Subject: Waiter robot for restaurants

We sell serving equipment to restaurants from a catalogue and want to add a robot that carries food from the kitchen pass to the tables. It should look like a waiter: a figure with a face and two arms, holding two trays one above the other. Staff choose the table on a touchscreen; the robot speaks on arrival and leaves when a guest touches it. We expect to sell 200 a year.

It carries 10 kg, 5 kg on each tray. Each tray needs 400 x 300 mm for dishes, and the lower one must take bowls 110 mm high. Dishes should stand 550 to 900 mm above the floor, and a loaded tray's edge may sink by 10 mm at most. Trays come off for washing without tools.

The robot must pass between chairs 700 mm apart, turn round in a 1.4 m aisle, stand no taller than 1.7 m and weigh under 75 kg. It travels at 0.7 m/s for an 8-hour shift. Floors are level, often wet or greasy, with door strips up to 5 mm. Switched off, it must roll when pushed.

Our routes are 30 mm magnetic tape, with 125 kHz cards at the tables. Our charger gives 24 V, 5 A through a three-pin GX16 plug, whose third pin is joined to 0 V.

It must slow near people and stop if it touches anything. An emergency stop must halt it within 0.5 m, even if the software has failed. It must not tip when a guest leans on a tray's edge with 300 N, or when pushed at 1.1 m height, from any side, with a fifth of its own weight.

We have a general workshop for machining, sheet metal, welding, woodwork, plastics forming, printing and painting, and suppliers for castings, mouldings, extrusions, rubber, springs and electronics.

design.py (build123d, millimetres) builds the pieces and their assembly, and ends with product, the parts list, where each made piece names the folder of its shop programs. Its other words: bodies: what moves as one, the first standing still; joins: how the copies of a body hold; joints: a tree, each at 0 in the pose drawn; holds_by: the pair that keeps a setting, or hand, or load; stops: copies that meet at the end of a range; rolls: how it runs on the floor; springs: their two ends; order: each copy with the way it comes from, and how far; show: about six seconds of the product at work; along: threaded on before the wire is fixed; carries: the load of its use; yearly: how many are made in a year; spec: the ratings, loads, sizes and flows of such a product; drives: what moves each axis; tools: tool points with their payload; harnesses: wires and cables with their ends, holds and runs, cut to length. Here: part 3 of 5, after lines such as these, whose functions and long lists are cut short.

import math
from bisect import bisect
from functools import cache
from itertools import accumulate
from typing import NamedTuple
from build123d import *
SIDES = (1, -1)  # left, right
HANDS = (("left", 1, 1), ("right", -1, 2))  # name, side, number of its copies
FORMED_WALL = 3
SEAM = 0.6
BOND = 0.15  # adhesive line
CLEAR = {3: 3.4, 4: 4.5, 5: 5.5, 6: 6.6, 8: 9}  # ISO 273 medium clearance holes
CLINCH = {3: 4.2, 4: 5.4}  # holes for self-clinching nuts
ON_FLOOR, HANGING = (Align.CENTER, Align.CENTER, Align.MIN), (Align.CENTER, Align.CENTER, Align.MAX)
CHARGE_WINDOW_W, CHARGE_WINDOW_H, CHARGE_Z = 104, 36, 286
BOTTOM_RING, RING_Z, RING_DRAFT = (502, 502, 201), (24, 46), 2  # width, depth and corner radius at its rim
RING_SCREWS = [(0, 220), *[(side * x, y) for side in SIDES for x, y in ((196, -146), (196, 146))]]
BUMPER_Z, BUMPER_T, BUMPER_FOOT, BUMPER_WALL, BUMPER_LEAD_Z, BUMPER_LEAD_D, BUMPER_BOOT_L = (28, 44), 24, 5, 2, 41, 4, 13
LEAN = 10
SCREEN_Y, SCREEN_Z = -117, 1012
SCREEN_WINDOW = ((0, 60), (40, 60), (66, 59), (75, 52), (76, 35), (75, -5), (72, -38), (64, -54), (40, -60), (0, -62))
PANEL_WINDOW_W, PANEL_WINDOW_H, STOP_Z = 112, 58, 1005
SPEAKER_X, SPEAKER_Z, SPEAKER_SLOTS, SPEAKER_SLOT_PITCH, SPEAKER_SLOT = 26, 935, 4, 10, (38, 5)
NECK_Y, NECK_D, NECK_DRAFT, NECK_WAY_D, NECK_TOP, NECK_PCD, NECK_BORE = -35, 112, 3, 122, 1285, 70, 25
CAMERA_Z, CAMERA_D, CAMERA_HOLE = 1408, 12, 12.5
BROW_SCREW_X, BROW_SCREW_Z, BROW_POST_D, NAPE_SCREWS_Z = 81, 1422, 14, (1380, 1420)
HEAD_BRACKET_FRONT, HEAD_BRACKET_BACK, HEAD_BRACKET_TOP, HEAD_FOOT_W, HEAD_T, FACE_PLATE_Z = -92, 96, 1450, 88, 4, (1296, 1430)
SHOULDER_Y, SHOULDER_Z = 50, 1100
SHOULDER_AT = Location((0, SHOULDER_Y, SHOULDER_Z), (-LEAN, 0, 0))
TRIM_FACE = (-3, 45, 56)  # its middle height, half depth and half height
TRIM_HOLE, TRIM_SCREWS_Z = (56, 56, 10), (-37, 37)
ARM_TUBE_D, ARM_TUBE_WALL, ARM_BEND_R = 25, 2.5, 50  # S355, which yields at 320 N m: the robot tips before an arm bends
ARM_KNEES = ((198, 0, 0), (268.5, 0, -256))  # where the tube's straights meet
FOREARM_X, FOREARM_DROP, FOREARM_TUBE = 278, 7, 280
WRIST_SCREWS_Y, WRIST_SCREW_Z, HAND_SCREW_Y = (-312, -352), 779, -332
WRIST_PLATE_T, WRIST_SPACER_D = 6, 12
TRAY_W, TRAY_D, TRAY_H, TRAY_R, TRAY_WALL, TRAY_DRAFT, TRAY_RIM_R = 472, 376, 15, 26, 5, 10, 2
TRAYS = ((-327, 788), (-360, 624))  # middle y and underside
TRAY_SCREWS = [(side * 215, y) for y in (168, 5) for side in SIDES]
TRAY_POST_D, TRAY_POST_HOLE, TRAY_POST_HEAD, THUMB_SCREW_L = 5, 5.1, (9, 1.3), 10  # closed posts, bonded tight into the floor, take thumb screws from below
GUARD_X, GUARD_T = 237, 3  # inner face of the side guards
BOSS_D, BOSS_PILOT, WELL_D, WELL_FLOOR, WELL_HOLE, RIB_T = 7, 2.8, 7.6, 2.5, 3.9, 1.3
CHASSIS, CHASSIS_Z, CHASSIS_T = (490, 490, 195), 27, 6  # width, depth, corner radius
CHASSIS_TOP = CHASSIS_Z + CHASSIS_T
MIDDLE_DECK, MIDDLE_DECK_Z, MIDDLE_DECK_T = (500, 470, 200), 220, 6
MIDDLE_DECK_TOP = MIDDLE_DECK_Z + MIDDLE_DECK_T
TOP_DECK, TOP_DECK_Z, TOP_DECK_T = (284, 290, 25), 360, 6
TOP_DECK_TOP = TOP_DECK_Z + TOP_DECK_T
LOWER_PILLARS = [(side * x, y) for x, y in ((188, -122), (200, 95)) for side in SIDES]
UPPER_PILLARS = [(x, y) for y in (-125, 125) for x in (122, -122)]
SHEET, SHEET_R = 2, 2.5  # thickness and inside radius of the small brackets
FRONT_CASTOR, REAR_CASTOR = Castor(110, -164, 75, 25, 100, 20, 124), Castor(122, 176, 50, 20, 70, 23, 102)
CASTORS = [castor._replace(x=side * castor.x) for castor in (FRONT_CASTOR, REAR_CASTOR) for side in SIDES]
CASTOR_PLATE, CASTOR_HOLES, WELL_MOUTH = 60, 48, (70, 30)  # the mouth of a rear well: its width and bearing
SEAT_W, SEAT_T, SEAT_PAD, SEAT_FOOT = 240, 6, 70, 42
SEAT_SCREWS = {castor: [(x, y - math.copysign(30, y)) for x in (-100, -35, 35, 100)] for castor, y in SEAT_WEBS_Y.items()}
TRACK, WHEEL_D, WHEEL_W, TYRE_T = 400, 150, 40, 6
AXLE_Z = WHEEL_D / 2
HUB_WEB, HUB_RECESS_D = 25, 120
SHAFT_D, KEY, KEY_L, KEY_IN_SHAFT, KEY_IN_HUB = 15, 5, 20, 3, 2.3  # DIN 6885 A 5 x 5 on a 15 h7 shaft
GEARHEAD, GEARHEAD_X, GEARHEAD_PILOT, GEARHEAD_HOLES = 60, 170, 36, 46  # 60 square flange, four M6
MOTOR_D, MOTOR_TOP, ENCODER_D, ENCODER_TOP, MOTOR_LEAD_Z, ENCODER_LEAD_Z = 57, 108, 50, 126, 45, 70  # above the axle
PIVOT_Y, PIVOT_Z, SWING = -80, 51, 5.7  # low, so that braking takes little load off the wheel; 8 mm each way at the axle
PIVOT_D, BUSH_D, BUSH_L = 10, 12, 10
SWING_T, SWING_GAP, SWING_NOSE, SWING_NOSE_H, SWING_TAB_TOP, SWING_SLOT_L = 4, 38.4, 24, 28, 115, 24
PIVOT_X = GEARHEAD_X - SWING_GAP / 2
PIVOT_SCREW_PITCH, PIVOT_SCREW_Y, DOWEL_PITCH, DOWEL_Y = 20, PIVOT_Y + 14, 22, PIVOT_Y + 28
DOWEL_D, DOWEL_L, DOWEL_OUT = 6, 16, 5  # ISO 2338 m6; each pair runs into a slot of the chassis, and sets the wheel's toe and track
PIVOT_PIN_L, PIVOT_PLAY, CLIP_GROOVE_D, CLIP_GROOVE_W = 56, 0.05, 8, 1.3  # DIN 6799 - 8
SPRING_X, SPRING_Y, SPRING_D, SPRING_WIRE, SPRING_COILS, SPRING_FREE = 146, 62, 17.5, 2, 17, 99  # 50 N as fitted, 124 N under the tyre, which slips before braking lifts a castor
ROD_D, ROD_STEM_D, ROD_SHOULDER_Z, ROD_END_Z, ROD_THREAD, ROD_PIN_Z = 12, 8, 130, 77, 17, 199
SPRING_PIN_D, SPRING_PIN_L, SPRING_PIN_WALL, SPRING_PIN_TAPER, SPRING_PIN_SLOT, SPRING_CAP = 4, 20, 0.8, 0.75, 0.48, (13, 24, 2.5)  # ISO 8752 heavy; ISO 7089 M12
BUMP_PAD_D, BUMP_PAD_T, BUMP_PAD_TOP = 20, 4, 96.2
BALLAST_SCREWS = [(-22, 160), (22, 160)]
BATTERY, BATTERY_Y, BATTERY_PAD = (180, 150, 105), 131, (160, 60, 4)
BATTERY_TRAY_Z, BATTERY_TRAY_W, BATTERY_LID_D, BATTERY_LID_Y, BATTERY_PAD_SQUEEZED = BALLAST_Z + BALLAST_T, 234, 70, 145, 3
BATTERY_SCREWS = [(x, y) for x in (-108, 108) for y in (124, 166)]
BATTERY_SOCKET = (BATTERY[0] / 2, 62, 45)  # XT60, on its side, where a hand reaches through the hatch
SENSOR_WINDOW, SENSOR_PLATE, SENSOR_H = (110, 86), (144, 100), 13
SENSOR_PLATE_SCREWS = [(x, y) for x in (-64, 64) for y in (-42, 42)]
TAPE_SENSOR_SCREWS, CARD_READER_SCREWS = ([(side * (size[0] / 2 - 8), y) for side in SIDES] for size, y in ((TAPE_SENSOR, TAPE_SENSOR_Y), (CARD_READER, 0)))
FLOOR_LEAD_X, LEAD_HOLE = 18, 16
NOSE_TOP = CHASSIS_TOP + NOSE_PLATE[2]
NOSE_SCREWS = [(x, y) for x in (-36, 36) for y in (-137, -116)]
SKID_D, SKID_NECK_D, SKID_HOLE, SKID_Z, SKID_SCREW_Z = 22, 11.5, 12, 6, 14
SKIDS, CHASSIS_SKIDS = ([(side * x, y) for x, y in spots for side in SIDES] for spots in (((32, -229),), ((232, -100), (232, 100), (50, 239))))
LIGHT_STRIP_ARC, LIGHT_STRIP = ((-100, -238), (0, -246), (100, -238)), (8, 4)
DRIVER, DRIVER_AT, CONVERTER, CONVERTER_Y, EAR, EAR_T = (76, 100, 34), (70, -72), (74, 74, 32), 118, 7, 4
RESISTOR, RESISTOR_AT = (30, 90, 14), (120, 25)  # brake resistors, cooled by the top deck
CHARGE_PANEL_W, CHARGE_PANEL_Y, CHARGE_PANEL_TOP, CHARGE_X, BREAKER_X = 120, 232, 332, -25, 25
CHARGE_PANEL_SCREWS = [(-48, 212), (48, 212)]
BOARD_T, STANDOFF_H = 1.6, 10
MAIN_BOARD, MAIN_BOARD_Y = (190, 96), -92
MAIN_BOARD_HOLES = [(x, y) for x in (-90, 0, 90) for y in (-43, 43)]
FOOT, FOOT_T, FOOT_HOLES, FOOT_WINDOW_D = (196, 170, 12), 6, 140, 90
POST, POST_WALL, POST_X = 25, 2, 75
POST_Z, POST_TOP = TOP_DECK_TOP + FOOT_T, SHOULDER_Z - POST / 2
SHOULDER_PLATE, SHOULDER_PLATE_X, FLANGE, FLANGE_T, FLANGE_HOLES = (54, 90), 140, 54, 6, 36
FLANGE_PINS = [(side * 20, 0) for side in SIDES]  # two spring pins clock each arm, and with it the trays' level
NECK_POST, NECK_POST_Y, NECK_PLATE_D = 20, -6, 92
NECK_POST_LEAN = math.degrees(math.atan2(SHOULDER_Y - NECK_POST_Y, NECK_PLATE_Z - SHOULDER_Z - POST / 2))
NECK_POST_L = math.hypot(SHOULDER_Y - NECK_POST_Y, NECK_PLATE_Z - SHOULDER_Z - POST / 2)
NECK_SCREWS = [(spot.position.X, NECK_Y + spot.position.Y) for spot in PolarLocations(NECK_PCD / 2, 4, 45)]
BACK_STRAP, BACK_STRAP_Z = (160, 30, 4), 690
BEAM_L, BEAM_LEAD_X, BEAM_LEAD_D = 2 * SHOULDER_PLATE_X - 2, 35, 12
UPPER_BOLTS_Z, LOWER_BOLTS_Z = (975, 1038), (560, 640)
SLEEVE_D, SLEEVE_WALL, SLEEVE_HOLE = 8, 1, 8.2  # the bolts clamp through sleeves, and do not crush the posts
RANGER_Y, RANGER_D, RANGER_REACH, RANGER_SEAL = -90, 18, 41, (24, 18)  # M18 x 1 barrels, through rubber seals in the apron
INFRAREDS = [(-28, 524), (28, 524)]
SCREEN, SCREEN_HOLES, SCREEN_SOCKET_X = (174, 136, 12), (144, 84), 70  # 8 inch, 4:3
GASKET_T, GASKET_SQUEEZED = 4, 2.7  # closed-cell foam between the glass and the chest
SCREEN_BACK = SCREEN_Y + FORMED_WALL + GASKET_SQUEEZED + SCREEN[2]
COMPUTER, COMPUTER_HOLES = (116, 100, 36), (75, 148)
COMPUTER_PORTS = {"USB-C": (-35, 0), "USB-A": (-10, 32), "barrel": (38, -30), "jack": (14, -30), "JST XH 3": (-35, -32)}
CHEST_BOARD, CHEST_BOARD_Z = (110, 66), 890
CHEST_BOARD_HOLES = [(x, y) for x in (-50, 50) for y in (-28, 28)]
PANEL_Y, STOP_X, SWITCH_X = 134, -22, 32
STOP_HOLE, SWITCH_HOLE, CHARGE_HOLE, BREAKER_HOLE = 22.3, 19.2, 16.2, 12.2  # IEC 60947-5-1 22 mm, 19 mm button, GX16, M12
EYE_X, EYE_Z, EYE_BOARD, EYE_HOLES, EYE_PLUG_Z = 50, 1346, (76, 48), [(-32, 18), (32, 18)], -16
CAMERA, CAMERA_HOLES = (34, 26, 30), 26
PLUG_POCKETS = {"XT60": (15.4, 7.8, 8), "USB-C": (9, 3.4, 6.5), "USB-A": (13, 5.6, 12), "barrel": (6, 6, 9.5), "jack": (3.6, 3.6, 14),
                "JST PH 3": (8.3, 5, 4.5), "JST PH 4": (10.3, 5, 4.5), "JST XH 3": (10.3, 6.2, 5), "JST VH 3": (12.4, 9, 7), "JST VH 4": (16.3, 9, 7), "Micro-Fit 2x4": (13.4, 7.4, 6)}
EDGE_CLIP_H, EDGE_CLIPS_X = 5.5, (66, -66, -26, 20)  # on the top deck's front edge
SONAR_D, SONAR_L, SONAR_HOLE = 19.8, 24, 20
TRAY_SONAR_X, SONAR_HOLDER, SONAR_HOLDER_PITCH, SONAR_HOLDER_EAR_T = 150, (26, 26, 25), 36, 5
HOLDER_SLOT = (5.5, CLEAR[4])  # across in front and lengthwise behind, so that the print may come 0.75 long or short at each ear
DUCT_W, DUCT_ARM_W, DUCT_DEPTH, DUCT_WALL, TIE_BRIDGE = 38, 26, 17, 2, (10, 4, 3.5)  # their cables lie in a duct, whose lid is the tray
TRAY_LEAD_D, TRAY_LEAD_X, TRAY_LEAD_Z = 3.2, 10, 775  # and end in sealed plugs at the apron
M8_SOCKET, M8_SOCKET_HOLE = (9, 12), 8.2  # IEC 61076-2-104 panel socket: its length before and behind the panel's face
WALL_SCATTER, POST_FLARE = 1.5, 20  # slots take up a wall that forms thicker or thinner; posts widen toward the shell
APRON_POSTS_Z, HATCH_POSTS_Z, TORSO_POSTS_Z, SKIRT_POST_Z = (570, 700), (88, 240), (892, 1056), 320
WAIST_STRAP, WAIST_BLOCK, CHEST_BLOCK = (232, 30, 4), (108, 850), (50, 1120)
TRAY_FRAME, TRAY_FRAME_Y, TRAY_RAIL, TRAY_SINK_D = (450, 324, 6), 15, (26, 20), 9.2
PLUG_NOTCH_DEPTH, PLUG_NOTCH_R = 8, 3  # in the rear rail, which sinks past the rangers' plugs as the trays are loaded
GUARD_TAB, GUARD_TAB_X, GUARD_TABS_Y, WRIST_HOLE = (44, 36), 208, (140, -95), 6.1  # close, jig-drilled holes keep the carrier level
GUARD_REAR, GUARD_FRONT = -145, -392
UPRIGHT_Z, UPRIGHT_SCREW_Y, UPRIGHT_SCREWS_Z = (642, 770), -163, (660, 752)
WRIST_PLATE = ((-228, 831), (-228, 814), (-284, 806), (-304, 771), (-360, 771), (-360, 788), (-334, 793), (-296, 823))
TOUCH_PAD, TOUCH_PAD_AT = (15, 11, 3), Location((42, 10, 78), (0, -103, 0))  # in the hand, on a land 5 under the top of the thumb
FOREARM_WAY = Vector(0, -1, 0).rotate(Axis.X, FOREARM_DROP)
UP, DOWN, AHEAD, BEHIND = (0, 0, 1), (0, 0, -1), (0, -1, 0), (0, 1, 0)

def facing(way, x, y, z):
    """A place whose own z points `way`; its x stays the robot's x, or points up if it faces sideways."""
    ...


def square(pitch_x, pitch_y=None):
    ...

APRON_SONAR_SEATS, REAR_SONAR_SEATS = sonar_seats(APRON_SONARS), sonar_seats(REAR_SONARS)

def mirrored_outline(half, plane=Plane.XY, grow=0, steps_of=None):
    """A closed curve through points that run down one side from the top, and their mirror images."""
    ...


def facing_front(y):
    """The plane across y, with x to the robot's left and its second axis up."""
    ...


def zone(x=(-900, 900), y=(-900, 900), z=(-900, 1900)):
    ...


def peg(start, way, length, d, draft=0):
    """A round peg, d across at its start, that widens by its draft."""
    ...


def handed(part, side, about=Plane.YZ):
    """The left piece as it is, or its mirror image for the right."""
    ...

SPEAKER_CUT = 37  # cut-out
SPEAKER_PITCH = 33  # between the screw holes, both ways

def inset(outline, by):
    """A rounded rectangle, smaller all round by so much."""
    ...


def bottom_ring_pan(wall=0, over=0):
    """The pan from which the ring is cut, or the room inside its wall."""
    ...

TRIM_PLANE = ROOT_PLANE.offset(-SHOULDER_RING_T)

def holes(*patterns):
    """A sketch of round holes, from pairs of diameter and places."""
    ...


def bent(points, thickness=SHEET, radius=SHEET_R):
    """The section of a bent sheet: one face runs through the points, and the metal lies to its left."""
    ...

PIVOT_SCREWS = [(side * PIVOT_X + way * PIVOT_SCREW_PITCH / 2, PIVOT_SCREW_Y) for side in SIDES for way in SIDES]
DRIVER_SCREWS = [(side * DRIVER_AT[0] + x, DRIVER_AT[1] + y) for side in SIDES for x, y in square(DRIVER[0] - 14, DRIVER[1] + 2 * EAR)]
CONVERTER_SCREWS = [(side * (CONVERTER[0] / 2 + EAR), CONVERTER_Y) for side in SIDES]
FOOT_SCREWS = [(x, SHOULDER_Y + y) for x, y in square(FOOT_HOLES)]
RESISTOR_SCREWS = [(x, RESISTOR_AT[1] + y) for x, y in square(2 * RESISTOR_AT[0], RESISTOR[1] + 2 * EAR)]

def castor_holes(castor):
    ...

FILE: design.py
def make_charge_panel():
    with BuildPart() as panel:
        with BuildSketch(Plane.YZ):
            add(bent([(CHARGE_PANEL_Y - 30, 0), (CHARGE_PANEL_Y, 0), (CHARGE_PANEL_Y, CHARGE_PANEL_TOP - MIDDLE_DECK_TOP)]))
        extrude(amount=CHARGE_PANEL_W / 2, both=True)
        extrude(holes((CLEAR[4], CHARGE_PANEL_SCREWS)), amount=SHEET, mode=Mode.SUBTRACT)
        with BuildSketch(facing_front(CHARGE_PANEL_Y)):
            with Locations((0, -MIDDLE_DECK_TOP)):
                add(holes((CHARGE_HOLE, [(CHARGE_X, CHARGE_Z)]), (BREAKER_HOLE, [(BREAKER_X, CHARGE_Z)]), (CLINCH[4], [(0, HATCH_POSTS_Z[1]), (0, SKIRT_POST_Z)])))
        extrude(amount=SHEET, mode=Mode.SUBTRACT)
    return panel.part


# ---------------------------------------------------------------- welded frame, arm tubes and brackets


def make_foot_plate():
    with BuildPart() as plate:
        with BuildSketch():
            RectangleRounded(*FOOT)
            add(holes((CLEAR[8], square(FOOT_HOLES)), (FOOT_WINDOW_D, [(0, 0)]), (CLEAR[6], [(side * POST_X, 0) for side in SIDES])), mode=Mode.SUBTRACT)  # the last two vent the posts
        extrude(amount=FOOT_T)
    return plate.part


def square_tube(size):
    with BuildSketch() as tube:
        RectangleRounded(size, size, POST_WALL + 1)
        RectangleRounded(size - 2 * POST_WALL, size - 2 * POST_WALL, 1, mode=Mode.SUBTRACT)
    return tube.sketch


def make_frame_post():
    bolts = [(0, z - POST_Z) for z in LOWER_BOLTS_Z + UPPER_BOLTS_Z]
    with BuildPart() as post:
        extrude(square_tube(POST), amount=POST_TOP - POST_Z)
        extrude(Plane.YZ * holes((CLEAR[5], bolts)), amount=POST, both=True, mode=Mode.SUBTRACT)
        extrude(Plane.YZ * holes((SLEEVE_HOLE, bolts)), amount=POST, mode=Mode.SUBTRACT)
    return post.part


def make_post_sleeve():
    with BuildPart() as sleeve:
        Cylinder(SLEEVE_D / 2, POST - POST_WALL, align=ON_FLOOR)
        Hole(SLEEVE_D / 2 - SLEEVE_WALL)
    return sleeve.part


def make_shoulder_beam():
    with BuildPart() as beam:
        extrude(Plane.YZ * square_tube(POST), amount=BEAM_L / 2, both=True)
        extrude(Plane.XZ * holes((BEAM_LEAD_D, [(BEAM_LEAD_X, 0)])), amount=POST, mode=Mode.SUBTRACT)  # for the hand sensor's lead
        extrude(holes((CLEAR[5], [(0, 0)])), amount=POST, mode=Mode.SUBTRACT)  # vents the neck post
    return beam.part


def make_shoulder_plate():
    with BuildPart() as plate:
        with BuildSketch(Plane.YZ):
            RectangleRounded(*SHOULDER_PLATE, 12)
            add(holes((6, square(FLANGE_HOLES)), (3, [(0, z) for z in TRIM_SCREWS_Z]), (SPRING_PIN_D, FLANGE_PINS)), mode=Mode.SUBTRACT)
            RectangleRounded(POST + 0.3, POST + 0.3, POST_WALL + 1, rotation=LEAN, mode=Mode.SUBTRACT)  # the beam passes through, and sets the lean
        extrude(amount=FLANGE_T / 2, both=True)
    return plate.part


def make_neck_post():
    mitre = Vector(UP).rotate(Axis.X, -NECK_POST_LEAN)
    with BuildPart() as post:
        extrude(square_tube(NECK_POST), amount=NECK_POST_L + NECK_POST, both=True)
        split(bisect_by=Plane((0, 0, 0), z_dir=mitre))
        split(bisect_by=Plane((0, 0, NECK_POST_L), z_dir=-mitre))
    return post.part


def make_neck_plate():
    with BuildPart() as plate:
        Cylinder(NECK_PLATE_D / 2, FLANGE_T, align=ON_FLOOR)
        Hole(NECK_BORE / 2)
        with PolarLocations(NECK_PCD / 2, 4, 45):
            Hole(5 / 2)
    return plate.part


def strap(size, openings):
    with BuildPart() as bar:
        with BuildSketch():
            RectangleRounded(*size[:2], 4)
            add(openings, mode=Mode.SUBTRACT)
        extrude(amount=size[2])
    return bar.part


def make_back_strap():
    return strap(BACK_STRAP, holes((4, [(0, 0)])))


def make_waist_strap():
    with BuildSketch() as slots:
        with GridLocations(2 * WAIST_BLOCK[0], 0, 2, 1):
            SlotCenterToCenter(2 * WALL_SCATTER, 4)
    return strap(WAIST_STRAP, slots.sketch)


def make_arm_flange():
    with BuildPart() as plate:
        with BuildSketch(Plane.YZ):
            RectangleRounded(FLANGE, FLANGE, 10)
            add(holes((CLEAR[6], square(FLANGE_HOLES)), (ARM_TUBE_D + 0.3, [(0, 0)]), (SPRING_PIN_D, FLANGE_PINS)), mode=Mode.SUBTRACT)
        extrude(amount=FLANGE_T / 2, both=True)
    return plate.part


def arm_tube_corners(side):
    """From the flange over shoulder and elbow to the wrist."""
    wrist = Vector(ARM_KNEES[1]) + FOREARM_WAY.rotate(Axis.X, LEAN) * FOREARM_TUBE
    return [Vector(side * x, y, z) for x, y, z in ((SHOULDER_PLATE_X + 1, 0, 0), *ARM_KNEES, wrist)]


def arm_tube(side):
    corners = arm_tube_corners(side)
    with BuildPart() as tube:
        with BuildLine() as path:
            for k in (1, 2):
                before, after = ((corners[k + step] - corners[k]).normalized() for step in (-1, 1))
                setback = ARM_BEND_R / math.tan(math.radians(before.get_angle(after) / 2))
                Line(corners[0] if k == 1 else bend @ 1, corners[k] + before * setback)
                bend = TangentArc(corners[k] + before * setback, corners[k] + after * setback, tangent=-before)
            Line(bend @ 1, corners[3])
        with BuildSketch(Plane(corners[0], z_dir=(side, 0, 0))):
            Circle(ARM_TUBE_D / 2)
            Circle(ARM_TUBE_D / 2 - ARM_TUBE_WALL, mode=Mode.SUBTRACT)
        sweep(path=path.wire())
    return tube.part


def make_arm_tube_left():
    return arm_tube(1)


def make_arm_tube_right():
    return arm_tube(-1)


def wrist_plate_outline():
    with BuildSketch() as outline:
        Polygon(*reversed(WRIST_PLATE), align=None)
        fillet(outline.vertices(), 5)
    return outline.sketch


def make_wrist_plate():
    with BuildPart() as plate:
        with BuildSketch(Plane.YZ):
            with Locations((-HAND_SCREW_Y, -WRIST_SCREW_Z)):
                add(wrist_plate_outline())
            add(holes((6, [(y - HAND_SCREW_Y, 0) for y in WRIST_SCREWS_Y]), (4, [(0, 0)])), mode=Mode.SUBTRACT)
        extrude(amount=WRIST_PLATE_T / 2, both=True)
    return plate.part


def make_screen_bracket():
    """A channel round the outside of the posts; its web carries screen, computer and chest board."""
    half, (block_x, block_z) = POST_X + POST / 2 + SHEET, CHEST_BLOCK
    low, high = CHEST_BOARD_Z - SCREEN_Z - CHEST_BOARD[1] / 2 - 3, block_z - SCREEN_Z + 10
    with BuildPart() as bracket:
        with BuildSketch():
            add(bent([(-half, SHOULDER_Y + POST / 2), (-half, SCREEN_BACK), (half, SCREEN_BACK), (half, SHOULDER_Y + POST / 2)]))
        extrude(amount=52, both=True)
        with BuildSketch(facing_front(SCREEN_BACK)):
            with Locations((0, (low + high) / 2)):
                RectangleRounded(120, high - low, 6)
        extrude(amount=-SHEET)
        with BuildSketch(facing_front(SCREEN_BACK)):
            add(holes((CLEAR[4], square(*SCREEN_HOLES)), (CLINCH[4], square(*COMPUTER_HOLES)), (WELL_HOLE, [(side * block_x, block_z - SCREEN_Z) for side in SIDES]),
                      (CLINCH[3], [(x, CHEST_BOARD_Z - SCREEN_Z + z) for x, z in CHEST_BOARD_HOLES]), (18, [(SCREEN_SOCKET_X, 0)])))
        extrude(amount=-SHEET, mode=Mode.SUBTRACT)
        with BuildSketch(Plane.YZ):
            add(holes((CLEAR[5], [(SHOULDER_Y, z - SCREEN_Z) for z in UPPER_BOLTS_Z])))
            with Locations(((SCREEN_BACK + SHOULDER_Y) / 2, 0)):  # air for the computer
                RectangleRounded(96, 64, 12)
        extrude(amount=half, both=True, mode=Mode.SUBTRACT)
    return bracket.part


def make_screen_gasket():
    with BuildPart() as gasket:
        with BuildSketch():
            RectangleRounded(*SCREEN[:2], 6)
            add(Face(mirrored_outline(SCREEN_WINDOW, grow=-1)), mode=Mode.SUBTRACT)
        extrude(amount=GASKET_T)
    return gasket.part

def post_channel(half_width, web_y, bolts_z, web_z, web_w, *patterns):
    """A channel bolted to the posts, whose web stands at web_y."""
    way = math.copysign(1, web_y - SHOULDER_Y)
    half, tail = way * half_width, SHOULDER_Y - way * POST / 2
    with BuildPart() as channel:
        with BuildSketch(Plane.XY.offset(bolts_z[0] - 12)):
            add(bent([(half, tail), (half, web_y), (-half, web_y), (-half, tail)]))
        extrude(amount=bolts_z[1] - bolts_z[0] + 24)
        with BuildSketch(facing_front(web_y)):
            with Locations((0, sum(web_z) / 2)):
                RectangleRounded(web_w, web_z[1] - web_z[0], 6)
        extrude(amount=way * SHEET)
        extrude(facing_front(web_y) * holes(*patterns), amount=SHEET, both=True, mode=Mode.SUBTRACT)
        extrude(Plane.YZ * holes((CLEAR[5], [(SHOULDER_Y, z) for z in bolts_z])), amount=half_width, both=True, mode=Mode.SUBTRACT)
    return channel.part


def make_ranger_bracket():
    return post_channel(POST_X + POST / 2 + SHEET, RANGER_Y, LOWER_BOLTS_Z, (INFRAREDS[0][1] - 20, APRON_POSTS_Z[1] + 15), 100,
                        (RANGER_D + 0.4, INFRAREDS), (CLINCH[4], [(0, z) for z in APRON_POSTS_Z]))


SPEAKER_SCREWS = [(side * SPEAKER_X + x, SPEAKER_Z + z) for side in SIDES for x, z in square(SPEAKER_PITCH)]


def make_switch_panel():
    return post_channel(POST_X - POST / 2, PANEL_Y, UPPER_BOLTS_Z, (TORSO_POSTS_Z[0] - 14, TORSO_POSTS_Z[1] + 14), 104, (STOP_HOLE, [(STOP_X, STOP_Z)]), (SWITCH_HOLE, [(SWITCH_X, STOP_Z)]),
                         (SPEAKER_CUT, [(side * SPEAKER_X, SPEAKER_Z) for side in SIDES]), (CLINCH[3], SPEAKER_SCREWS), (CLINCH[4], [(0, z) for z in TORSO_POSTS_Z]))


EYE_SCREWS = [(side * EYE_X + x, EYE_Z + z) for side in SIDES for x, z in EYE_HOLES]


def make_head_bracket():
    """A foot on the neck, a face plate for eyes and camera, and a strap over to the back of the helmet."""
    front, bend_top = HEAD_BRACKET_FRONT, HEAD_BRACKET_TOP - 2 * HEAD_T
    with BuildPart() as bracket:
        with BuildSketch(Plane.YZ):
            add(bent([(front, bend_top - 1), (front, NECK_TOP), (NECK_Y + 40, NECK_TOP)], HEAD_T, HEAD_T))
        extrude(amount=HEAD_FOOT_W / 2, both=True)
        with BuildSketch(Plane.YZ):
            add(bent([(HEAD_BRACKET_BACK, NAPE_SCREWS_Z[0] - 12), (HEAD_BRACKET_BACK, HEAD_BRACKET_TOP), (front, HEAD_BRACKET_TOP), (front, CAMERA_Z)], HEAD_T, HEAD_T))
        extrude(amount=18, both=True)
        with BuildSketch(facing_front(front)):
            with Locations((0, sum(FACE_PLATE_Z) / 2)):
                RectangleRounded(2 * EYE_X + EYE_BOARD[0], FACE_PLATE_Z[1] - FACE_PLATE_Z[0], 6)
        extrude(amount=-HEAD_T)
        with BuildSketch(facing_front(front)):
            add(holes((3, EYE_SCREWS), (CLEAR[3], [(side * CAMERA_HOLES / 2, CAMERA_Z) for side in SIDES]), (LEAD_HOLE, [(0, CAMERA_Z)]),
                      (WELL_HOLE, [(side * BROW_SCREW_X, BROW_SCREW_Z) for side in SIDES]), (20, [(side * EYE_X, EYE_Z + EYE_PLUG_Z) for side in SIDES])))
        extrude(amount=-HEAD_T, mode=Mode.SUBTRACT)
        extrude(facing_front(HEAD_BRACKET_BACK) * holes((4, [(0, z) for z in NAPE_SCREWS_Z])), amount=HEAD_T, mode=Mode.SUBTRACT)
        extrude(Plane.XY.offset(NECK_TOP) * holes((CLEAR[5], NECK_SCREWS), (NECK_BORE, [(0, NECK_Y)])), amount=HEAD_T, mode=Mode.SUBTRACT)
    return bracket.part


# ---------------------------------------------------------------- tray carrier

GUARD_TABS = [(y + along, z - TRAY_FRAME[2]) for y, z in TRAYS for along in GUARD_TABS_Y]  # middle y and top
FRAME_SCREWS = [(side * GUARD_TAB_X, y) for y in GUARD_TABS_Y for side in SIDES]
FRONT_RAIL_Y, REAR_RAIL_Y = (TRAY_FRAME_Y + way * (TRAY_FRAME[1] - TRAY_RAIL[1]) / 2 for way in (-1, 1))
HOLDER_SCREWS = [*[(side * TRAY_SONAR_X + way * SONAR_HOLDER_PITCH / 2, FRONT_RAIL_Y) for side in SIDES for way in SIDES], *[(side * (DUCT_W / 2 + 5), REAR_RAIL_Y) for side in SIDES]]
TRAY_SONAR_Y = FRONT_RAIL_Y - TRAY_RAIL[1] / 2
DUCT_ARM_Y = TRAY_SONAR_Y + SONAR_L - DUCT_WALL + DUCT_ARM_W / 2
DUCT_TIES = {side: [Location((side * x, y, DUCT_WALL - DUCT_DEPTH), (0, 0, turn)) for x, y, turn in ((100, DUCT_ARM_Y, 90 + 90 * side), (TRAY_LEAD_X, -60, 90), (TRAY_LEAD_X, 120, 90))] for side in SIDES}


@cache
def make_side_guard_left():
    reach, tab = GUARD_TAB
    (upper_end, upper), (lower_end, lower) = ((y - tab / 2 - 2 * GUARD_T, z) for y, z in GUARD_TABS[1::2])
    top, bottom = upper - 2 * GUARD_T - 1, lower + GUARD_T + 1
    wrist_rear, wrist_front = WRIST_SCREWS_Y[0] + 14, WRIST_SCREWS_Y[1] - 14
    with BuildPart() as guard:
        with BuildSketch(Plane.YZ) as web:
            Polygon((GUARD_REAR, bottom), (GUARD_REAR, top), (wrist_rear + 16, top), (wrist_rear, WRIST_SCREW_Z + 12), (wrist_front, WRIST_SCREW_Z + 12), (wrist_front - 16, top),
                    (upper_end, top), (upper_end, top - 12), (GUARD_FRONT, top - 36), (GUARD_FRONT, bottom + 17), (lower_end, bottom + 17), (lower_end, bottom), align=None)
            fillet(web.vertices(), 5)
            add(holes((WRIST_HOLE, [(y, WRIST_SCREW_Z) for y in WRIST_SCREWS_Y]), (CLEAR[4], [(UPRIGHT_SCREW_Y, z) for z in UPRIGHT_SCREWS_Z])), mode=Mode.SUBTRACT)
        extrude(amount=GUARD_T)
        for y, z in GUARD_TABS:
            with BuildSketch(facing_front(y)):
                corner = [(GUARD_T, top - 5), (GUARD_T, z), (-reach, z)] if z == upper else [(-reach, z - GUARD_T), (GUARD_T, z - GUARD_T), (GUARD_T, bottom + 5)]
                add(bent(corner, GUARD_T, GUARD_T + 1))
            extrude(amount=tab / 2, both=True)
            with Locations((GUARD_TAB_X - GUARD_X, y, z)):
                Hole(CLINCH[4] / 2, GUARD_T)
    return guard.part


def make_side_guard_right():
    return handed(make_side_guard_left(), -1)


def make_tray_upright():
    low, high = UPRIGHT_Z
    with BuildPart() as upright:
        with BuildSketch():
            add(bent([(GUARD_X, UPRIGHT_SCREW_Y - 8), (GUARD_X, GUARD_REAR), (-GUARD_X, GUARD_REAR), (-GUARD_X, UPRIGHT_SCREW_Y - 8)]))
        extrude(amount=high - low)
        with BuildSketch(facing_front(GUARD_REAR)):  # a notch for the sensors' plugs
            with Locations((0, high - low)):
                RectangleRounded(DUCT_W, 8, 3)
        extrude(amount=SHEET, mode=Mode.SUBTRACT)
        extrude(Plane.YZ * holes((CLINCH[4], [(UPRIGHT_SCREW_Y, z - low) for z in UPRIGHT_SCREWS_Z])), amount=GUARD_X, both=True, mode=Mode.SUBTRACT)
    return upright.part


def tray_frame_blank():
    (width, depth, thickness), (side_rail, end_rail) = TRAY_FRAME, TRAY_RAIL
    with BuildPart() as blank:
        with BuildSketch() as rails:
            with Locations((0, TRAY_FRAME_Y)):
                RectangleRounded(width, depth, 10)
                RectangleRounded(width - 2 * side_rail, depth - 2 * end_rail, 12, mode=Mode.SUBTRACT)
            with Locations((0, TRAY_FRAME_Y + depth / 2)):
                Rectangle(DUCT_W, 2 * PLUG_NOTCH_DEPTH, mode=Mode.SUBTRACT)
            fillet(rails.vertices().filter_by_position(Axis.X, -DUCT_W, DUCT_W), PLUG_NOTCH_R)
        extrude(amount=thickness)
    return blank.part


def make_tray_frame():
    """It stays on the carrier when its tray comes off."""
    with BuildPart() as frame:
        add(tray_frame_blank())
        with Locations(*TRAY_SCREWS):
            Hole(CLEAR[5] / 2)  # wide, for the tray's growth with heat
        with Locations(*HOLDER_SCREWS):
            Hole(4 / 2)
        with Locations((0, 0, TRAY_FRAME[2])), Locations(*FRAME_SCREWS):
            CounterSinkHole(CLEAR[4] / 2, TRAY_SINK_D / 2, counter_sink_angle=90)
    return frame.part


def duct_outline(wall=0):
    """A T: its arms run behind the two sensors, its stem back to the upright."""
    with BuildSketch() as outline:
        with Locations((0, DUCT_ARM_Y)):
            Rectangle(2 * TRAY_SONAR_X + SONAR_HOLDER[0] - 2 * wall, DUCT_ARM_W - 2 * wall)
            Rectangle(DUCT_W - 2 * wall, GUARD_REAR - SHEET - SEAM - TRAYS[0][0] - DUCT_ARM_Y, align=(Align.CENTER, Align.MIN))
        fillet(outline.vertices().group_by(Axis.Y)[1].sort_by(Axis.X)[1:3], 20 + wall)
    return outline.sketch


def make_sonar_holder():
    """It hangs under the frame, from z = 0; in the frame's window its walls rise to the tray."""
    width, length, height = SONAR_HOLDER
    with BuildPart() as holder:
        extrude(Pos(0, 0, -DUCT_DEPTH) * duct_outline(), amount=DUCT_DEPTH + TRAY_FRAME[2] - SEAM)
        with Locations((0, REAR_RAIL_Y - TRAY_RAIL[1] / 2 - SEAM)):
            Box(DUCT_W, 2 * TRAY_RAIL[1], TRAY_FRAME[2], align=(Align.CENTER, Align.MIN, Align.MIN), mode=Mode.SUBTRACT)
        with BuildSketch(facing_front(TRAY_SONAR_Y)) as pods:
            with GridLocations(2 * TRAY_SONAR_X, 0, 2, 1):
                Rectangle(width, height, align=(Align.CENTER, Align.MAX))
                fillet(pods.vertices().group_by(Axis.Y)[0], 12)
                Rectangle(SONAR_HOLDER_PITCH + 2 * EAR, SONAR_HOLDER_EAR_T, align=(Align.CENTER, Align.MAX))
        extrude(amount=-length)
        with Locations((0, REAR_RAIL_Y)):
            Box(2 * (HOLDER_SCREWS[4][0] + EAR), TRAY_RAIL[1], SONAR_HOLDER_EAR_T, align=HANGING)
        extrude(Pos(0, 0, DUCT_WALL - DUCT_DEPTH) * duct_outline(DUCT_WALL), amount=2 * DUCT_DEPTH, mode=Mode.SUBTRACT)
        extrude(facing_front(TRAY_SONAR_Y) * holes((SONAR_HOLE, [(side * TRAY_SONAR_X, -height / 2) for side in SIDES])), amount=-SONAR_L, mode=Mode.SUBTRACT)
        with Locations(*DUCT_TIES[1], *DUCT_TIES[-1]):
            Box(*TIE_BRIDGE, align=ON_FLOOR)
            Box(TIE_BRIDGE[0] / 2, TIE_BRIDGE[1], 2, align=ON_FLOOR, mode=Mode.SUBTRACT)
        with BuildSketch():
            for screws_at, turn in ((HOLDER_SCREWS[:4], 0), (HOLDER_SCREWS[4:], 90)):
                with Locations(*screws_at):
                    SlotOverall(*HOLDER_SLOT, rotation=turn)
        extrude(amount=-SONAR_HOLDER_EAR_T, mode=Mode.SUBTRACT)
    return holder.part


# ---------------------------------------------------------------- circuit boards


def bare_board(size, screws):
    with BuildPart() as board:
        with BuildSketch():
            RectangleRounded(*size, 3)
            add(holes((3.2, screws)), mode=Mode.SUBTRACT)
        extrude(amount=BOARD_T)
    return board.part


def make_main_board():
    return bare_board(MAIN_BOARD, MAIN_BOARD_HOLES)


def make_chest_board():
    return bare_board(CHEST_BOARD, CHEST_BOARD_HOLES)


def make_eye_board():
    return bare_board(EYE_BOARD, EYE_HOLES)


# ---------------------------------------------------------------- standard parts

SCREW_HEADS = {"ISO4762": {3: (5.5, 3), 4: (7, 4), 5: (8.5, 5), 6: (10, 6), 8: (13, 8)}, "ISO7380": {4: (7.6, 2.2), 5: (9.5, 2.75), 6: (10.5, 3.3), 8: (14, 4.4)},
               "ISO7045": {3: (5.6, 2.4)}, "ISO10642": {4: (9, 2.5)}, "TAPPING": {3.5: (6.6, 2.9)}}


@cache
def screw(name):
    """A screw by its standard name, such as ISO4762 M4x12."""
    standard, size = name.split()
    d, length = map(float, size.lstrip("M").split("x"))
    head_d, head_h = SCREW_HEADS[standard][d]
    sunk = standard == "ISO10642"
    with BuildPart() as part:
        if sunk:
            Cone(d / 2, head_d / 2, head_h, align=HANGING)
        else:
            Cylinder(head_d / 2, head_h, align=ON_FLOOR)
            fillet(part.edges().sort_by(Axis.Z)[-1], head_h * (0.1 if standard == "ISO4762" else 0.55))
        Cylinder(d / 2, length, align=HANGING)
        with BuildSketch(Plane.XY.offset(0 if sunk else head_h)):
            RegularPolygon(0.38 * d, 6)
        extrude(amount=-0.6 * head_h, mode=Mode.SUBTRACT)
    return part.part


def washer(bore, outside, thickness):
    with BuildPart() as part:
        Cylinder(outside / 2, thickness, align=ON_FLOOR)
        Hole(bore / 2)
    return part.part


def nut(d, flats, height, collar=0):
    with BuildPart() as part:
        with BuildSketch():
            RegularPolygon(flats / 2, 6, major_radius=False)
        extrude(amount=height)
        Cylinder(flats / 2 - 0.5, height + collar, align=ON_FLOOR)
        Hole(d / 2)
    return part.part


def clinch_nut(d, outside, height):
    with BuildPart() as part:
        Cylinder(outside / 2, height, align=ON_FLOOR)
        Cylinder(CLINCH[d] / 2, 0.9, align=HANGING)
        Hole(d / 2)
    return part.part


def make_tray_post():
    head_d, head_h = TRAY_POST_HEAD
    with BuildPart() as post:
        with Locations((0, 0, TRAY_WALL)):
            Cylinder(head_d / 2, head_h, align=ON_FLOOR)
        fillet(post.edges().sort_by(Axis.Z)[-1], 1)
        Cylinder(TRAY_POST_D / 2, TRAY_WALL, align=ON_FLOOR)
        Cylinder(4 / 2, TRAY_WALL, align=ON_FLOOR, mode=Mode.SUBTRACT)
    return post.part


def make_thumb_screw():
    """DIN 464 M4: a collar 8 x 6 under a knurled head 16 x 3.5."""
    with BuildPart() as part:
        with Locations((0, 0, 6)):
            Cylinder(16 / 2, 3.5, align=ON_FLOOR)
        chamfer(part.edges().filter_by(GeomType.CIRCLE), 0.4)
        Cylinder(8 / 2, 6, align=ON_FLOOR)
        Cylinder(4 / 2, THUMB_SCREW_L, align=HANGING)
    return part.part


def make_pivot_clip():
    with BuildPart() as clip:
        with BuildSketch():
            Circle(8)
            Circle(CLIP_GROOVE_D / 2, mode=Mode.SUBTRACT)
            Rectangle(10, 0.85 * CLIP_GROOVE_D, align=(Align.MAX, Align.CENTER), mode=Mode.SUBTRACT)
        extrude(amount=1)
    return clip.part


def make_dowel():
    with BuildPart() as dowel:
        Cylinder((DOWEL_D + 0.012) / 2, DOWEL_L, align=ON_FLOOR)  # m6
        chamfer(dowel.edges().filter_by(GeomType.CIRCLE), 0.6)
    return dowel.part


def make_spring_pin():
    with BuildPart() as pin:
        Cylinder(SPRING_PIN_D / 2, SPRING_PIN_L, align=HANGING)
        chamfer(pin.edges().filter_by(GeomType.CIRCLE), SPRING_PIN_TAPER, SPRING_PIN_WALL / 2)
        Hole(SPRING_PIN_D / 2 - SPRING_PIN_WALL)
        Box(SPRING_PIN_SLOT, SPRING_PIN_D, SPRING_PIN_L, align=(Align.CENTER, Align.MAX, Align.MAX), mode=Mode.SUBTRACT)
    return pin.part


def make_pivot_bush():
    with BuildPart() as bush:
        Cylinder(BUSH_D / 2, BUSH_L - 1, align=HANGING)
        chamfer(bush.edges().sort_by(Axis.Z)[0], 0.5)
        Cylinder(18 / 2, 1, align=ON_FLOOR)
        Hole(PIVOT_D / 2)
    return bush.part


def make_wheel_key():
    with BuildPart() as key:
        with BuildSketch():
            SlotOverall(KEY_L, KEY)
        extrude(amount=KEY)
    return key.part


def grommet(hole, bore, panel):
    with BuildPart() as part:
        with Locations((0, 0, 1), (0, 0, -panel - 1)):
            Cylinder(hole / 2 + (hole - bore) / 4, 2)
        fillet(part.edges().filter_by(GeomType.CIRCLE), 0.8)
        Cylinder(hole / 2, panel, align=HANGING)
        Hole(bore / 2)
    return part.part


def make_edge_clip():
    """It grips the deck's edge, which lies on z = 0; the tie goes under its bridge."""
    with BuildPart() as clip:
        with Locations((0, 0, 2)):
            Box(14, TOP_DECK_T + 4, 12, align=HANGING)
            Box(6, TOP_DECK_T + 4, EDGE_CLIP_H - 2, align=ON_FLOOR)
            Box(6, 6, 2, align=ON_FLOOR, mode=Mode.SUBTRACT)
        Box(14, TOP_DECK_T, 10, align=HANGING, mode=Mode.SUBTRACT)
    return clip.part


# ---------------------------------------------------------------- bought units


def make_castor_plate():
    with BuildPart() as plate:
        with BuildSketch():
            RectangleRounded(CASTOR_PLATE, CASTOR_PLATE, 5)
            add(holes((6.2, square(CASTOR_HOLES))), mode=Mode.SUBTRACT)
        extrude(amount=-2)
        with Locations((0, 0, -2)):
            Cone(18.4, 14.4, 3.6, align=HANGING)  # upper ball race
            Cylinder(4, 10.2, align=HANGING)  # king pin
        with Locations((0, 0, -12.2)):
            Cone(3.6, 5.8, 1.8, align=HANGING)
    return plate.part


def castor_axle(castor):
    return Location((-castor.trail, 0, castor.d / 2 - castor.height), (90, 0, 0))


def castor_fork(castor):
    (x, _, z), half = castor_axle(castor).position, castor.width / 2 + 4.5
    with BuildPart() as fork:
        with BuildSketch(Plane.YZ):
            add(bent([(half, -castor.height), (half, -10), (-half, -10), (-half, -castor.height)], 2, 3))
        extrude(amount=castor.d, both=True)
        with BuildSketch(Plane.XZ) as cheek:
            Polygon((20, -9), (-20, -9), (-20, -18), (x - 10, z - 8), (x + 7, z - 8), (20, -18), align=None)
            fillet(cheek.vertices().group_by(Axis.Y)[0], 7)
        extrude(amount=castor.d, both=True, mode=Mode.INTERSECT)
        with Locations((0, 0, -10)):
            Cone(20, 18.4, 4, align=ON_FLOOR)  # lower ball race
            Hole(4.1, 8)
        with Locations(castor_axle(castor)):
            Cylinder(3, 2 * half + 3)
    return fork.part


def castor_wheel(castor):
    with BuildPart(castor_axle(castor)) as wheel:
        Cylinder(castor.d / 2, castor.width)
        fillet(wheel.edges().filter_by(GeomType.CIRCLE), 3)
        with Locations((0, 0, castor.width / 2), (0, 0, -castor.width / 2)):
            Cylinder(castor.d / 3, 12, mode=Mode.SUBTRACT)
        Cylinder(7.4, castor.width + 4.6)
        Hole(3.1)
    return wheel.part


def make_wheel_hub():
    with BuildPart() as hub:
        Cylinder(WHEEL_D / 2 - TYRE_T, WHEEL_W, align=ON_FLOOR)
        Hole(SHAFT_D / 2)  # H7
        chamfer(hub.edges().filter_by(GeomType.CIRCLE).group_by(SortBy.RADIUS)[0], 0.5)
        with Locations((0, 0, HUB_WEB)):
            Cylinder(HUB_RECESS_D / 2, WHEEL_W, align=ON_FLOOR, mode=Mode.SUBTRACT)
        Box(SHAFT_D / 2 + KEY_IN_HUB, KEY, WHEEL_W, align=(Align.MIN, Align.CENTER, Align.MIN), mode=Mode.SUBTRACT)
    return hub.part


def make_tyre():
    """The wheel's maker casts it on the hub. Its grooves drain a wet floor."""
    inside, outside = WHEEL_D / 2 - TYRE_T, WHEEL_D / 2
    with BuildPart() as tyre:
        with BuildSketch(Plane.XZ) as tread:
            with BuildLine():
                Polyline((outside - 1.5, -WHEEL_W / 2), (inside, -WHEEL_W / 2), (inside, WHEEL_W / 2), (outside - 1.5, WHEEL_W / 2))
                ThreePointArc((outside - 1.5, WHEEL_W / 2), (outside, 0), (outside - 1.5, -WHEEL_W / 2))
            make_face()
            fillet(tread.vertices().group_by(Axis.X)[-1], 2)
            with Locations((outside, 0)), GridLocations(0, WHEEL_W / 5, 1, 4):
                Rectangle(5, 1.5, mode=Mode.SUBTRACT)
        revolve(axis=Axis.Z)
    return tyre.part


def plug_pocket(kind):
    with BuildPart() as pocket:
        width, height, depth = PLUG_POCKETS[kind]
        if width == height:
            Cylinder(width / 2, depth, align=HANGING)
        else:
            Box(width, height, depth, align=HANGING)
    return pocket.part


def make_gearmotor():
    """Flange on z = 0, output along z; motor and encoder stand along x."""
    with BuildPart() as unit:
        Box(GEARHEAD, GEARHEAD, GEARHEAD, align=HANGING)
        fillet(unit.edges().filter_by(Axis.Z), 4)
        Cylinder(GEARHEAD_PILOT / 2, 3, align=ON_FLOOR)
        with Locations(Location((0, 0, -GEARHEAD / 2), (0, 90, 0))):
            Cylinder(MOTOR_D / 2, MOTOR_TOP, align=ON_FLOOR)
            Cylinder(ENCODER_D / 2, ENCODER_TOP, align=ON_FLOOR)
        fillet(unit.edges().sort_by(Axis.X)[-1], 3)
        with Locations(((MOTOR_LEAD_Z + ENCODER_LEAD_Z) / 2, 0, -GEARHEAD - 4)):  # terminal box
            Box(44, 20, 12, align=ON_FLOOR)
        with GridLocations(GEARHEAD_HOLES, GEARHEAD_HOLES, 2, 2):
            Hole(6 / 2, 12)
        Hole(10.05, 30)
    return unit.part


HUB_SEAT = TRACK / 2 - WHEEL_W / 2 - GEARHEAD_X  # the shaft's shoulder, from the flange
KEY_AT = Plane((SHAFT_D / 2 - KEY_IN_SHAFT, 0, HUB_SEAT + HUB_WEB / 2), (0, 0, 1), (1, 0, 0))


def make_gearmotor_shaft():
    end = HUB_SEAT + HUB_WEB - 0.5
    with BuildPart() as shaft:
        with Locations((0, 0, HUB_SEAT)):
            Cylinder(10, HUB_SEAT + 29.9, align=HANGING)
        Cylinder(SHAFT_D / 2 - 0.01, end, align=ON_FLOOR)
        chamfer(shaft.edges().sort_by(Axis.Z)[-1], 0.8)
        with BuildSketch(KEY_AT):
            SlotOverall(KEY_L, KEY)
        extrude(amount=KEY, mode=Mode.SUBTRACT)
        with Locations((0, 0, end)):
            Hole(6 / 2, 14)
    return shaft.part


def make_battery():
    with BuildPart() as pack:
        Box(*BATTERY, align=ON_FLOOR)
        fillet(pack.edges(), 4)
        with Locations(facing((1, 0, 0), *BATTERY_SOCKET)):
            add(plug_pocket("XT60"), mode=Mode.SUBTRACT)
    return pack.part


DRIVER_SOCKETS = {"JST VH 4": (AHEAD, 0, -DRIVER[1] / 2, 22), "JST VH 3": (BEHIND, -12, DRIVER[1] / 2, 24), "Micro-Fit 2x4": (BEHIND, 12, DRIVER[1] / 2, 24)}


def make_servo_driver():
    width, length, height = DRIVER
    with BuildPart() as unit:
        Box(width, length + 4 * EAR - 2, EAR_T, align=ON_FLOOR)
        with GridLocations(width - 14, length + 2 * EAR, 2, 2):
            Hole(CLEAR[4] / 2)
        Box(*DRIVER, align=ON_FLOOR)
        with Locations((0, 0, height)), GridLocations(8, 0, 8, 1):  # cooling ribs
            Box(4, length - 24, 4, align=HANGING, mode=Mode.SUBTRACT)
        for kind, place in DRIVER_SOCKETS.items():
            with Locations(facing(*place)):
                add(plug_pocket(kind), mode=Mode.SUBTRACT)
    return unit.part


def make_converter():
    width, length, height = CONVERTER
    with BuildPart() as unit:
        Box(width + 4 * EAR, 20, EAR_T, align=ON_FLOOR)
        with GridLocations(width + 2 * EAR, 0, 2, 1):
            Hole(CLEAR[4] / 2)
        Box(*CONVERTER, align=ON_FLOOR)
        with Locations((0, 0, height)), GridLocations(8, 0, 8, 1):  # cooling ribs
            Box(5, length, 7, align=HANGING, mode=Mode.SUBTRACT)
    return unit.part


def make_brake_resistor():
    width, length, _ = RESISTOR
    with BuildPart() as unit:
        Box(*RESISTOR, align=ON_FLOOR)
        chamfer(unit.edges().filter_by(Axis.Y).group_by(Axis.Z)[-1], 2)
        Box(width, length + 4 * EAR, EAR_T, align=ON_FLOOR)
        with GridLocations(0, length + 2 * EAR, 1, 2):
            Hole(CLEAR[4] / 2)
    return unit.part


def floor_sensor(size, socket_x):
    with BuildPart() as unit:
        Box(*size, SENSOR_H, align=HANGING)
        fillet(unit.edges().filter_by(Axis.Z), 3)
        with GridLocations(size[0] - 16, 0, 2, 1):
            Hole(4 / 2, 8)
        with Locations((socket_x, 0)):
            add(plug_pocket("JST PH 4"), mode=Mode.SUBTRACT)
    return unit.part


def make_light_strip():
    with BuildPart() as strip:
        with BuildSketch():
            SlotArc(Edge.make_three_point_arc(*LIGHT_STRIP_ARC), LIGHT_STRIP[0])
        extrude(amount=-LIGHT_STRIP[1])
    return strip.part


def make_bumper_strip():
    """A hollow profile with a round nose; its ends meet at the back. A rubber boot takes its lead through ring and bar."""
    (low, high), face_y = BUMPER_Z, BOTTOM_RING[1] / 2
    with BuildPart() as strip:
        with BuildSketch(Plane.YZ):
            with Locations((face_y, (low + high) / 2)):
                SlotOverall(2 * BUMPER_T, high - low)
                SlotOverall(2 * (BUMPER_T - BUMPER_WALL), high - low - 2 * BUMPER_WALL, mode=Mode.SUBTRACT)
                Rectangle(2 * BUMPER_FOOT, high - low)
        sweep(path=inset(BOTTOM_RING, 0).wire())
        add([bottom_ring_pan(-BOND), zone((-SEAM, SEAM), (0, BOTTOM_RING[1]))], mode=Mode.SUBTRACT)
        add(peg((0, -face_y - 1, BUMPER_LEAD_Z), BEHIND, BUMPER_BOOT_L + 1, BUMPER_LEAD_D - 0.2))
    return strip.part


def make_tray_sonar():
    """Its face on z = 0."""
    with BuildPart() as probe:
        Cylinder(SONAR_D / 2, SONAR_L, align=HANGING)
        chamfer(probe.edges().filter_by(GeomType.CIRCLE), 0.8)
    return probe.part


def make_sonar():
    """The same probe with a socket in its back."""
    with BuildPart() as probe:
        add(make_tray_sonar())
        with Locations(facing(DOWN, 0, 0, -SONAR_L)):
            add(plug_pocket("JST PH 3"), mode=Mode.SUBTRACT)
    return probe.part


def make_tray_socket():
    before, behind = M8_SOCKET
    with BuildPart() as body:
        with BuildSketch():
            RegularPolygon(11 / 2, 6, major_radius=False)
        extrude(amount=3)
        Cylinder(10 / 2, before, align=ON_FLOOR)
        Cylinder(8 / 2, behind, align=HANGING)
        with Locations((0, 0, before)):
            Hole(8 / 2, 7)
    return body.part


def make_ranger():
    with BuildPart() as barrel:
        Cylinder(RANGER_D / 2, RANGER_REACH, align=ON_FLOOR)
        chamfer(barrel.edges().sort_by(Axis.Z)[-1], 1)
        Cylinder(RANGER_D / 2, 20, align=HANGING)
        with BuildSketch():
            RegularPolygon(12, 6, major_radius=False)
        extrude(amount=4)
    return barrel.part


def make_touchscreen():
    """Its back on z = 0."""
    with BuildPart() as unit:
        Box(*SCREEN, align=ON_FLOOR)
        fillet(unit.edges().filter_by(Axis.Z), 6)
        with GridLocations(*SCREEN_HOLES, 2, 2):
            Hole(4 / 2, 7)
        with Locations(facing(DOWN, SCREEN_SOCKET_X, 0, 0)):
            add(plug_pocket("USB-C"), mode=Mode.SUBTRACT)
    return unit.part


def make_computer():
    """Its base on y = 0, its ports toward +y."""
    width, height, depth = COMPUTER
    with BuildPart() as unit:
        with BuildSketch(Plane.XZ):
            RectangleRounded(*(pitch + 2 * EAR for pitch in COMPUTER_HOLES), 4)
            add(holes((CLEAR[4], square(*COMPUTER_HOLES))), mode=Mode.SUBTRACT)
        extrude(amount=-EAR_T)
        with BuildSketch(Plane.XZ):
            RectangleRounded(width, height, 4)
        extrude(amount=-depth)
        for kind, (x, z) in COMPUTER_PORTS.items():
            with Locations(facing(BEHIND, x, depth, z)):
                add(plug_pocket(kind), mode=Mode.SUBTRACT)
    return unit.part


def make_camera():
    with BuildPart() as unit:
        Box(*CAMERA, align=ON_FLOOR)
        Cylinder(CAMERA_D / 2, 52, align=ON_FLOOR)
        chamfer(unit.edges().sort_by(Axis.Z)[-1], 0.8)
        with GridLocations(CAMERA_HOLES, 0, 2, 1):
            Hole(3 / 2, 6)
        with Locations(facing(DOWN, 0, 0, 0)):
            add(plug_pocket("JST PH 4"), mode=Mode.SUBTRACT)
    return unit.part


def make_touch_pad():
    with BuildPart() as pad:
        Box(*TOUCH_PAD, align=ON_FLOOR)
    return pad.part


def make_breaker():
    with BuildPart() as breaker:
        Box(29, 15, 32, align=HANGING)
        Cylinder(12 / 2, 10, align=ON_FLOOR)
        Cylinder(3.5, 15, align=ON_FLOOR)
        with Locations((0, 0, -32)), GridLocations(16, 0, 2, 1):
            Box(0.8, 6.3, 8, align=HANGING)
    return breaker.part


# ---------------------------------------------------------------- where the small parts go

GEARHEADS = [facing((side, 0, 0), side * GEARHEAD_X, 0, AXLE_Z) for side in SIDES]
PIVOTS = [facing((side, 0, 0), side * PIVOT_X, PIVOT_Y, PIVOT_Z) for side in SIDES]
PIVOT_ENDS = [pivot * Rot(turn, 0, 0) for pivot in PIVOTS for turn in (0, 180)]
DOWELS = [Pos(side * PIVOT_X + way * DOWEL_PITCH / 2, DOWEL_Y, CHASSIS_TOP - DOWEL_OUT) for side in SIDES for way in SIDES]
SPRING_PINS = [*[facing((side, 0, 0), side * (SPRING_X + SPRING_PIN_L / 2), SPRING_Y, ROD_PIN_Z) for side in SIDES],
               *[SHOULDER_AT * facing((side, 0, 0), side * (SHOULDER_PLATE_X + SPRING_PIN_L / 2), y, z) for side in SIDES for y, z in FLANGE_PINS]]
CASTOR_PLACES = [Location((castor.x, castor.y, castor.height), (0, 0, -90)) for castor in CASTORS]
RANGERS = [facing(AHEAD, x, RANGER_Y, z) for x, z in INFRAREDS]
TRAY_FRAMES = [Pos(0, y, z - TRAY_FRAME[2]) for y, z in TRAYS]
SONARS = [seat.location for seat in APRON_SONAR_SEATS + REAR_SONAR_SEATS]
TRAY_SONARS = [TRAY_FRAMES[0] * facing(AHEAD, side * TRAY_SONAR_X, TRAY_SONAR_Y, -SONAR_HOLDER[2] / 2) for side in SIDES]
SHOULDER_RINGS = [SHOULDER_AT * Rot(0, 0, turn) * TRIM_PLANE.location * Pos(0, TRIM_FACE[0]) for turn in (0, 180)]
STOP_AT, SWITCH_AT = facing(BEHIND, STOP_X, PANEL_Y, STOP_Z), facing(BEHIND, SWITCH_X, PANEL_Y, STOP_Z)
CHARGE_AT, BREAKER_AT = (facing(BEHIND, x, CHARGE_PANEL_Y - SHEET, CHARGE_Z) for x in (CHARGE_X, BREAKER_X))
SPEAKERS = [facing(BEHIND, side * SPEAKER_X, PANEL_Y, SPEAKER_Z) * Rot(0, 0, 180) for side in SIDES]
EDGE_CLIPS = [facing(AHEAD, x, -TOP_DECK[1] / 2, TOP_DECK_Z + TOP_DECK_T / 2) for x in EDGE_CLIPS_X]
WEB_BACK = SCREEN_BACK + SHEET
ROD_WASHER_Z = BUMP_PAD_TOP - BUMP_PAD_T - 1.6
STANDOFFS = [*[Pos(x, MAIN_BOARD_Y + y, TOP_DECK_TOP) for x, y in MAIN_BOARD_HOLES], *[facing(BEHIND, x, WEB_BACK, CHEST_BOARD_Z + z) for x, z in CHEST_BOARD_HOLES],
             *[facing(AHEAD, x, HEAD_BRACKET_FRONT, z) for x, z in EYE_SCREWS]]
WRIST_SPACERS = [facing((side, 0, 0), side * (GUARD_X + GUARD_T), y, WRIST_SCREW_Z) for side in SIDES for y in WRIST_SCREWS_Y]
CLINCH_NUTS = [  # the sheet that each is pressed into, and its place
    *[(f"Side guard {hand}-1", facing(DOWN, side * GUARD_TAB_X, y, z - GUARD_T)) for hand, side, _ in HANDS for y, z in GUARD_TABS],
    *[("Tray upright-1", facing((-side, 0, 0), side * (GUARD_X - SHEET), UPRIGHT_SCREW_Y, z)) for side in SIDES for z in UPRIGHT_SCREWS_Z],
    *[("Screen bracket-1", facing(AHEAD, x, SCREEN_BACK, SCREEN_Z + z)) for x, z in square(*COMPUTER_HOLES)],
    *[("Ranger bracket-1", facing(BEHIND, 0, RANGER_Y + SHEET, z)) for z in APRON_POSTS_Z],
    *[("Charge panel-1", facing(AHEAD, 0, CHARGE_PANEL_Y - SHEET, z)) for z in (HATCH_POSTS_Z[1], SKIRT_POST_Z)],
    *[("Switch panel-1", facing(AHEAD, 0, PANEL_Y - SHEET, z)) for z in TORSO_POSTS_Z]]
SMALL_CLINCH_NUTS = [
    *[("Screen bracket-1", facing(AHEAD, x, SCREEN_BACK, CHEST_BOARD_Z + z)) for x, z in CHEST_BOARD_HOLES],
    *[("Switch panel-1", facing(AHEAD, x, PANEL_Y - SHEET, z)) for x, z in SPEAKER_SCREWS]]
POST_SLEEVES = [facing((-side, 0, 0), side * (POST_X + POST / 2), SHOULDER_Y, z) for side in SIDES for z in LOWER_BOLTS_Z + UPPER_BOLTS_Z]
BRACKET_NUTS = [facing((-side, 0, 0), side * (POST_X - POST / 2 - SHEET * (z in UPPER_BOLTS_Z)), SHOULDER_Y, z) for side in SIDES for z in LOWER_BOLTS_Z + UPPER_BOLTS_Z]

# Screws of the running gear, decks, shoulders and wrists go in with medium threadlocker, which is not listed under joins
SCREWS = {
    "Ring screw": ("ISO7380 M5x8", [facing(DOWN, x, y, CHASSIS_Z - FORMED_WALL) for x, y in RING_SCREWS]),
    "Skid screw": ("ISO4762 M4x25", [facing(DOWN, x, y, SKID_SCREW_Z) for x, y in SKIDS]),
    "Chassis skid screw": ("ISO4762 M4x20", [facing(DOWN, x, y, SKID_SCREW_Z) for x, y in CHASSIS_SKIDS]),
    "Nose screw": ("ISO4762 M6x12", [Pos(x, y, NOSE_TOP) for x, y in NOSE_SCREWS]),
    "Tape sensor screw": ("ISO4762 M4x12", [Pos(x, y, NOSE_TOP) for x, y in TAPE_SENSOR_SCREWS]),
    "Sensor screw": ("ISO4762 M4x8", [Pos(x, y, CHASSIS_TOP + SHEET) for x, y in CARD_READER_SCREWS + SENSOR_PLATE_SCREWS]),
    "Pivot screw": ("ISO7380 M6x20", [facing(DOWN, x, y, CHASSIS_Z) for x, y in PIVOT_SCREWS]),
    "Castor screw": ("ISO7380 M6x8", [facing(DOWN, x, y, castor.height - 2) for castor in (FRONT_CASTOR, REAR_CASTOR) for x, y in castor_holes(castor)]),
    "Seat screw": ("ISO4762 M6x12", [Pos(x, y, CHASSIS_TOP + SEAT_T) for places in SEAT_SCREWS.values() for x, y in places]),
    "Ballast screw": ("ISO4762 M8x20", [facing(DOWN, x, y, REAR_CASTOR.height) for x, y in BALLAST_SCREWS]),
    "Battery screw": ("ISO4762 M5x12", [Pos(x, y, BATTERY_TRAY_Z + 2 * SHEET) for x, y in BATTERY_SCREWS]),
    "Gearhead screw": ("ISO7380 M6x12", [place * Pos(x, y, SWING_T) for place in GEARHEADS for x, y in square(GEARHEAD_HOLES)]),
    "Wheel screw": ("ISO4762 M6x12", [place * Pos(0, 0, HUB_SEAT + HUB_WEB + 2) for place in GEARHEADS]),
    "Rod screw": ("ISO4762 M6x16", [Pos(side * SPRING_X, SPRING_Y, MIDDLE_DECK_TOP) for side in SIDES]),
    "Chassis screw": ("ISO7380 M8x20", [facing(DOWN, x, y, CHASSIS_Z) for x, y in LOWER_PILLARS]),
    "Deck screw": ("ISO4762 M8x20", [*[facing(DOWN, x, y, MIDDLE_DECK_Z) for x, y in UPPER_PILLARS], *[Pos(x, y, MIDDLE_DECK_TOP) for x, y in LOWER_PILLARS],
                                     *[Pos(x, y, TOP_DECK_TOP) for x, y in UPPER_PILLARS]]),
    "Foot bolt": ("ISO4762 M8x25", [Pos(x, y, POST_Z) for x, y in FOOT_SCREWS]),
    "Unit screw": ("ISO4762 M4x10", [Pos(x, y, MIDDLE_DECK_TOP + EAR_T) for x, y in DRIVER_SCREWS + CONVERTER_SCREWS] + [Pos(x, y, TOP_DECK_TOP + EAR_T) for x, y in RESISTOR_SCREWS]),
    "Panel screw": ("ISO4762 M4x8", [Pos(x, y, MIDDLE_DECK_TOP + SHEET) for x, y in CHARGE_PANEL_SCREWS]),
    "Board screw": ("ISO7045 M3x6", [place * Pos(0, 0, STANDOFF_H + BOARD_T) for place in STANDOFFS]),
    "Bracket bolt": ("ISO4762 M5x40", [facing((side, 0, 0), side * (POST_X + POST / 2 + SHEET), SHOULDER_Y, z) for side in SIDES for z in LOWER_BOLTS_Z + UPPER_BOLTS_Z]),
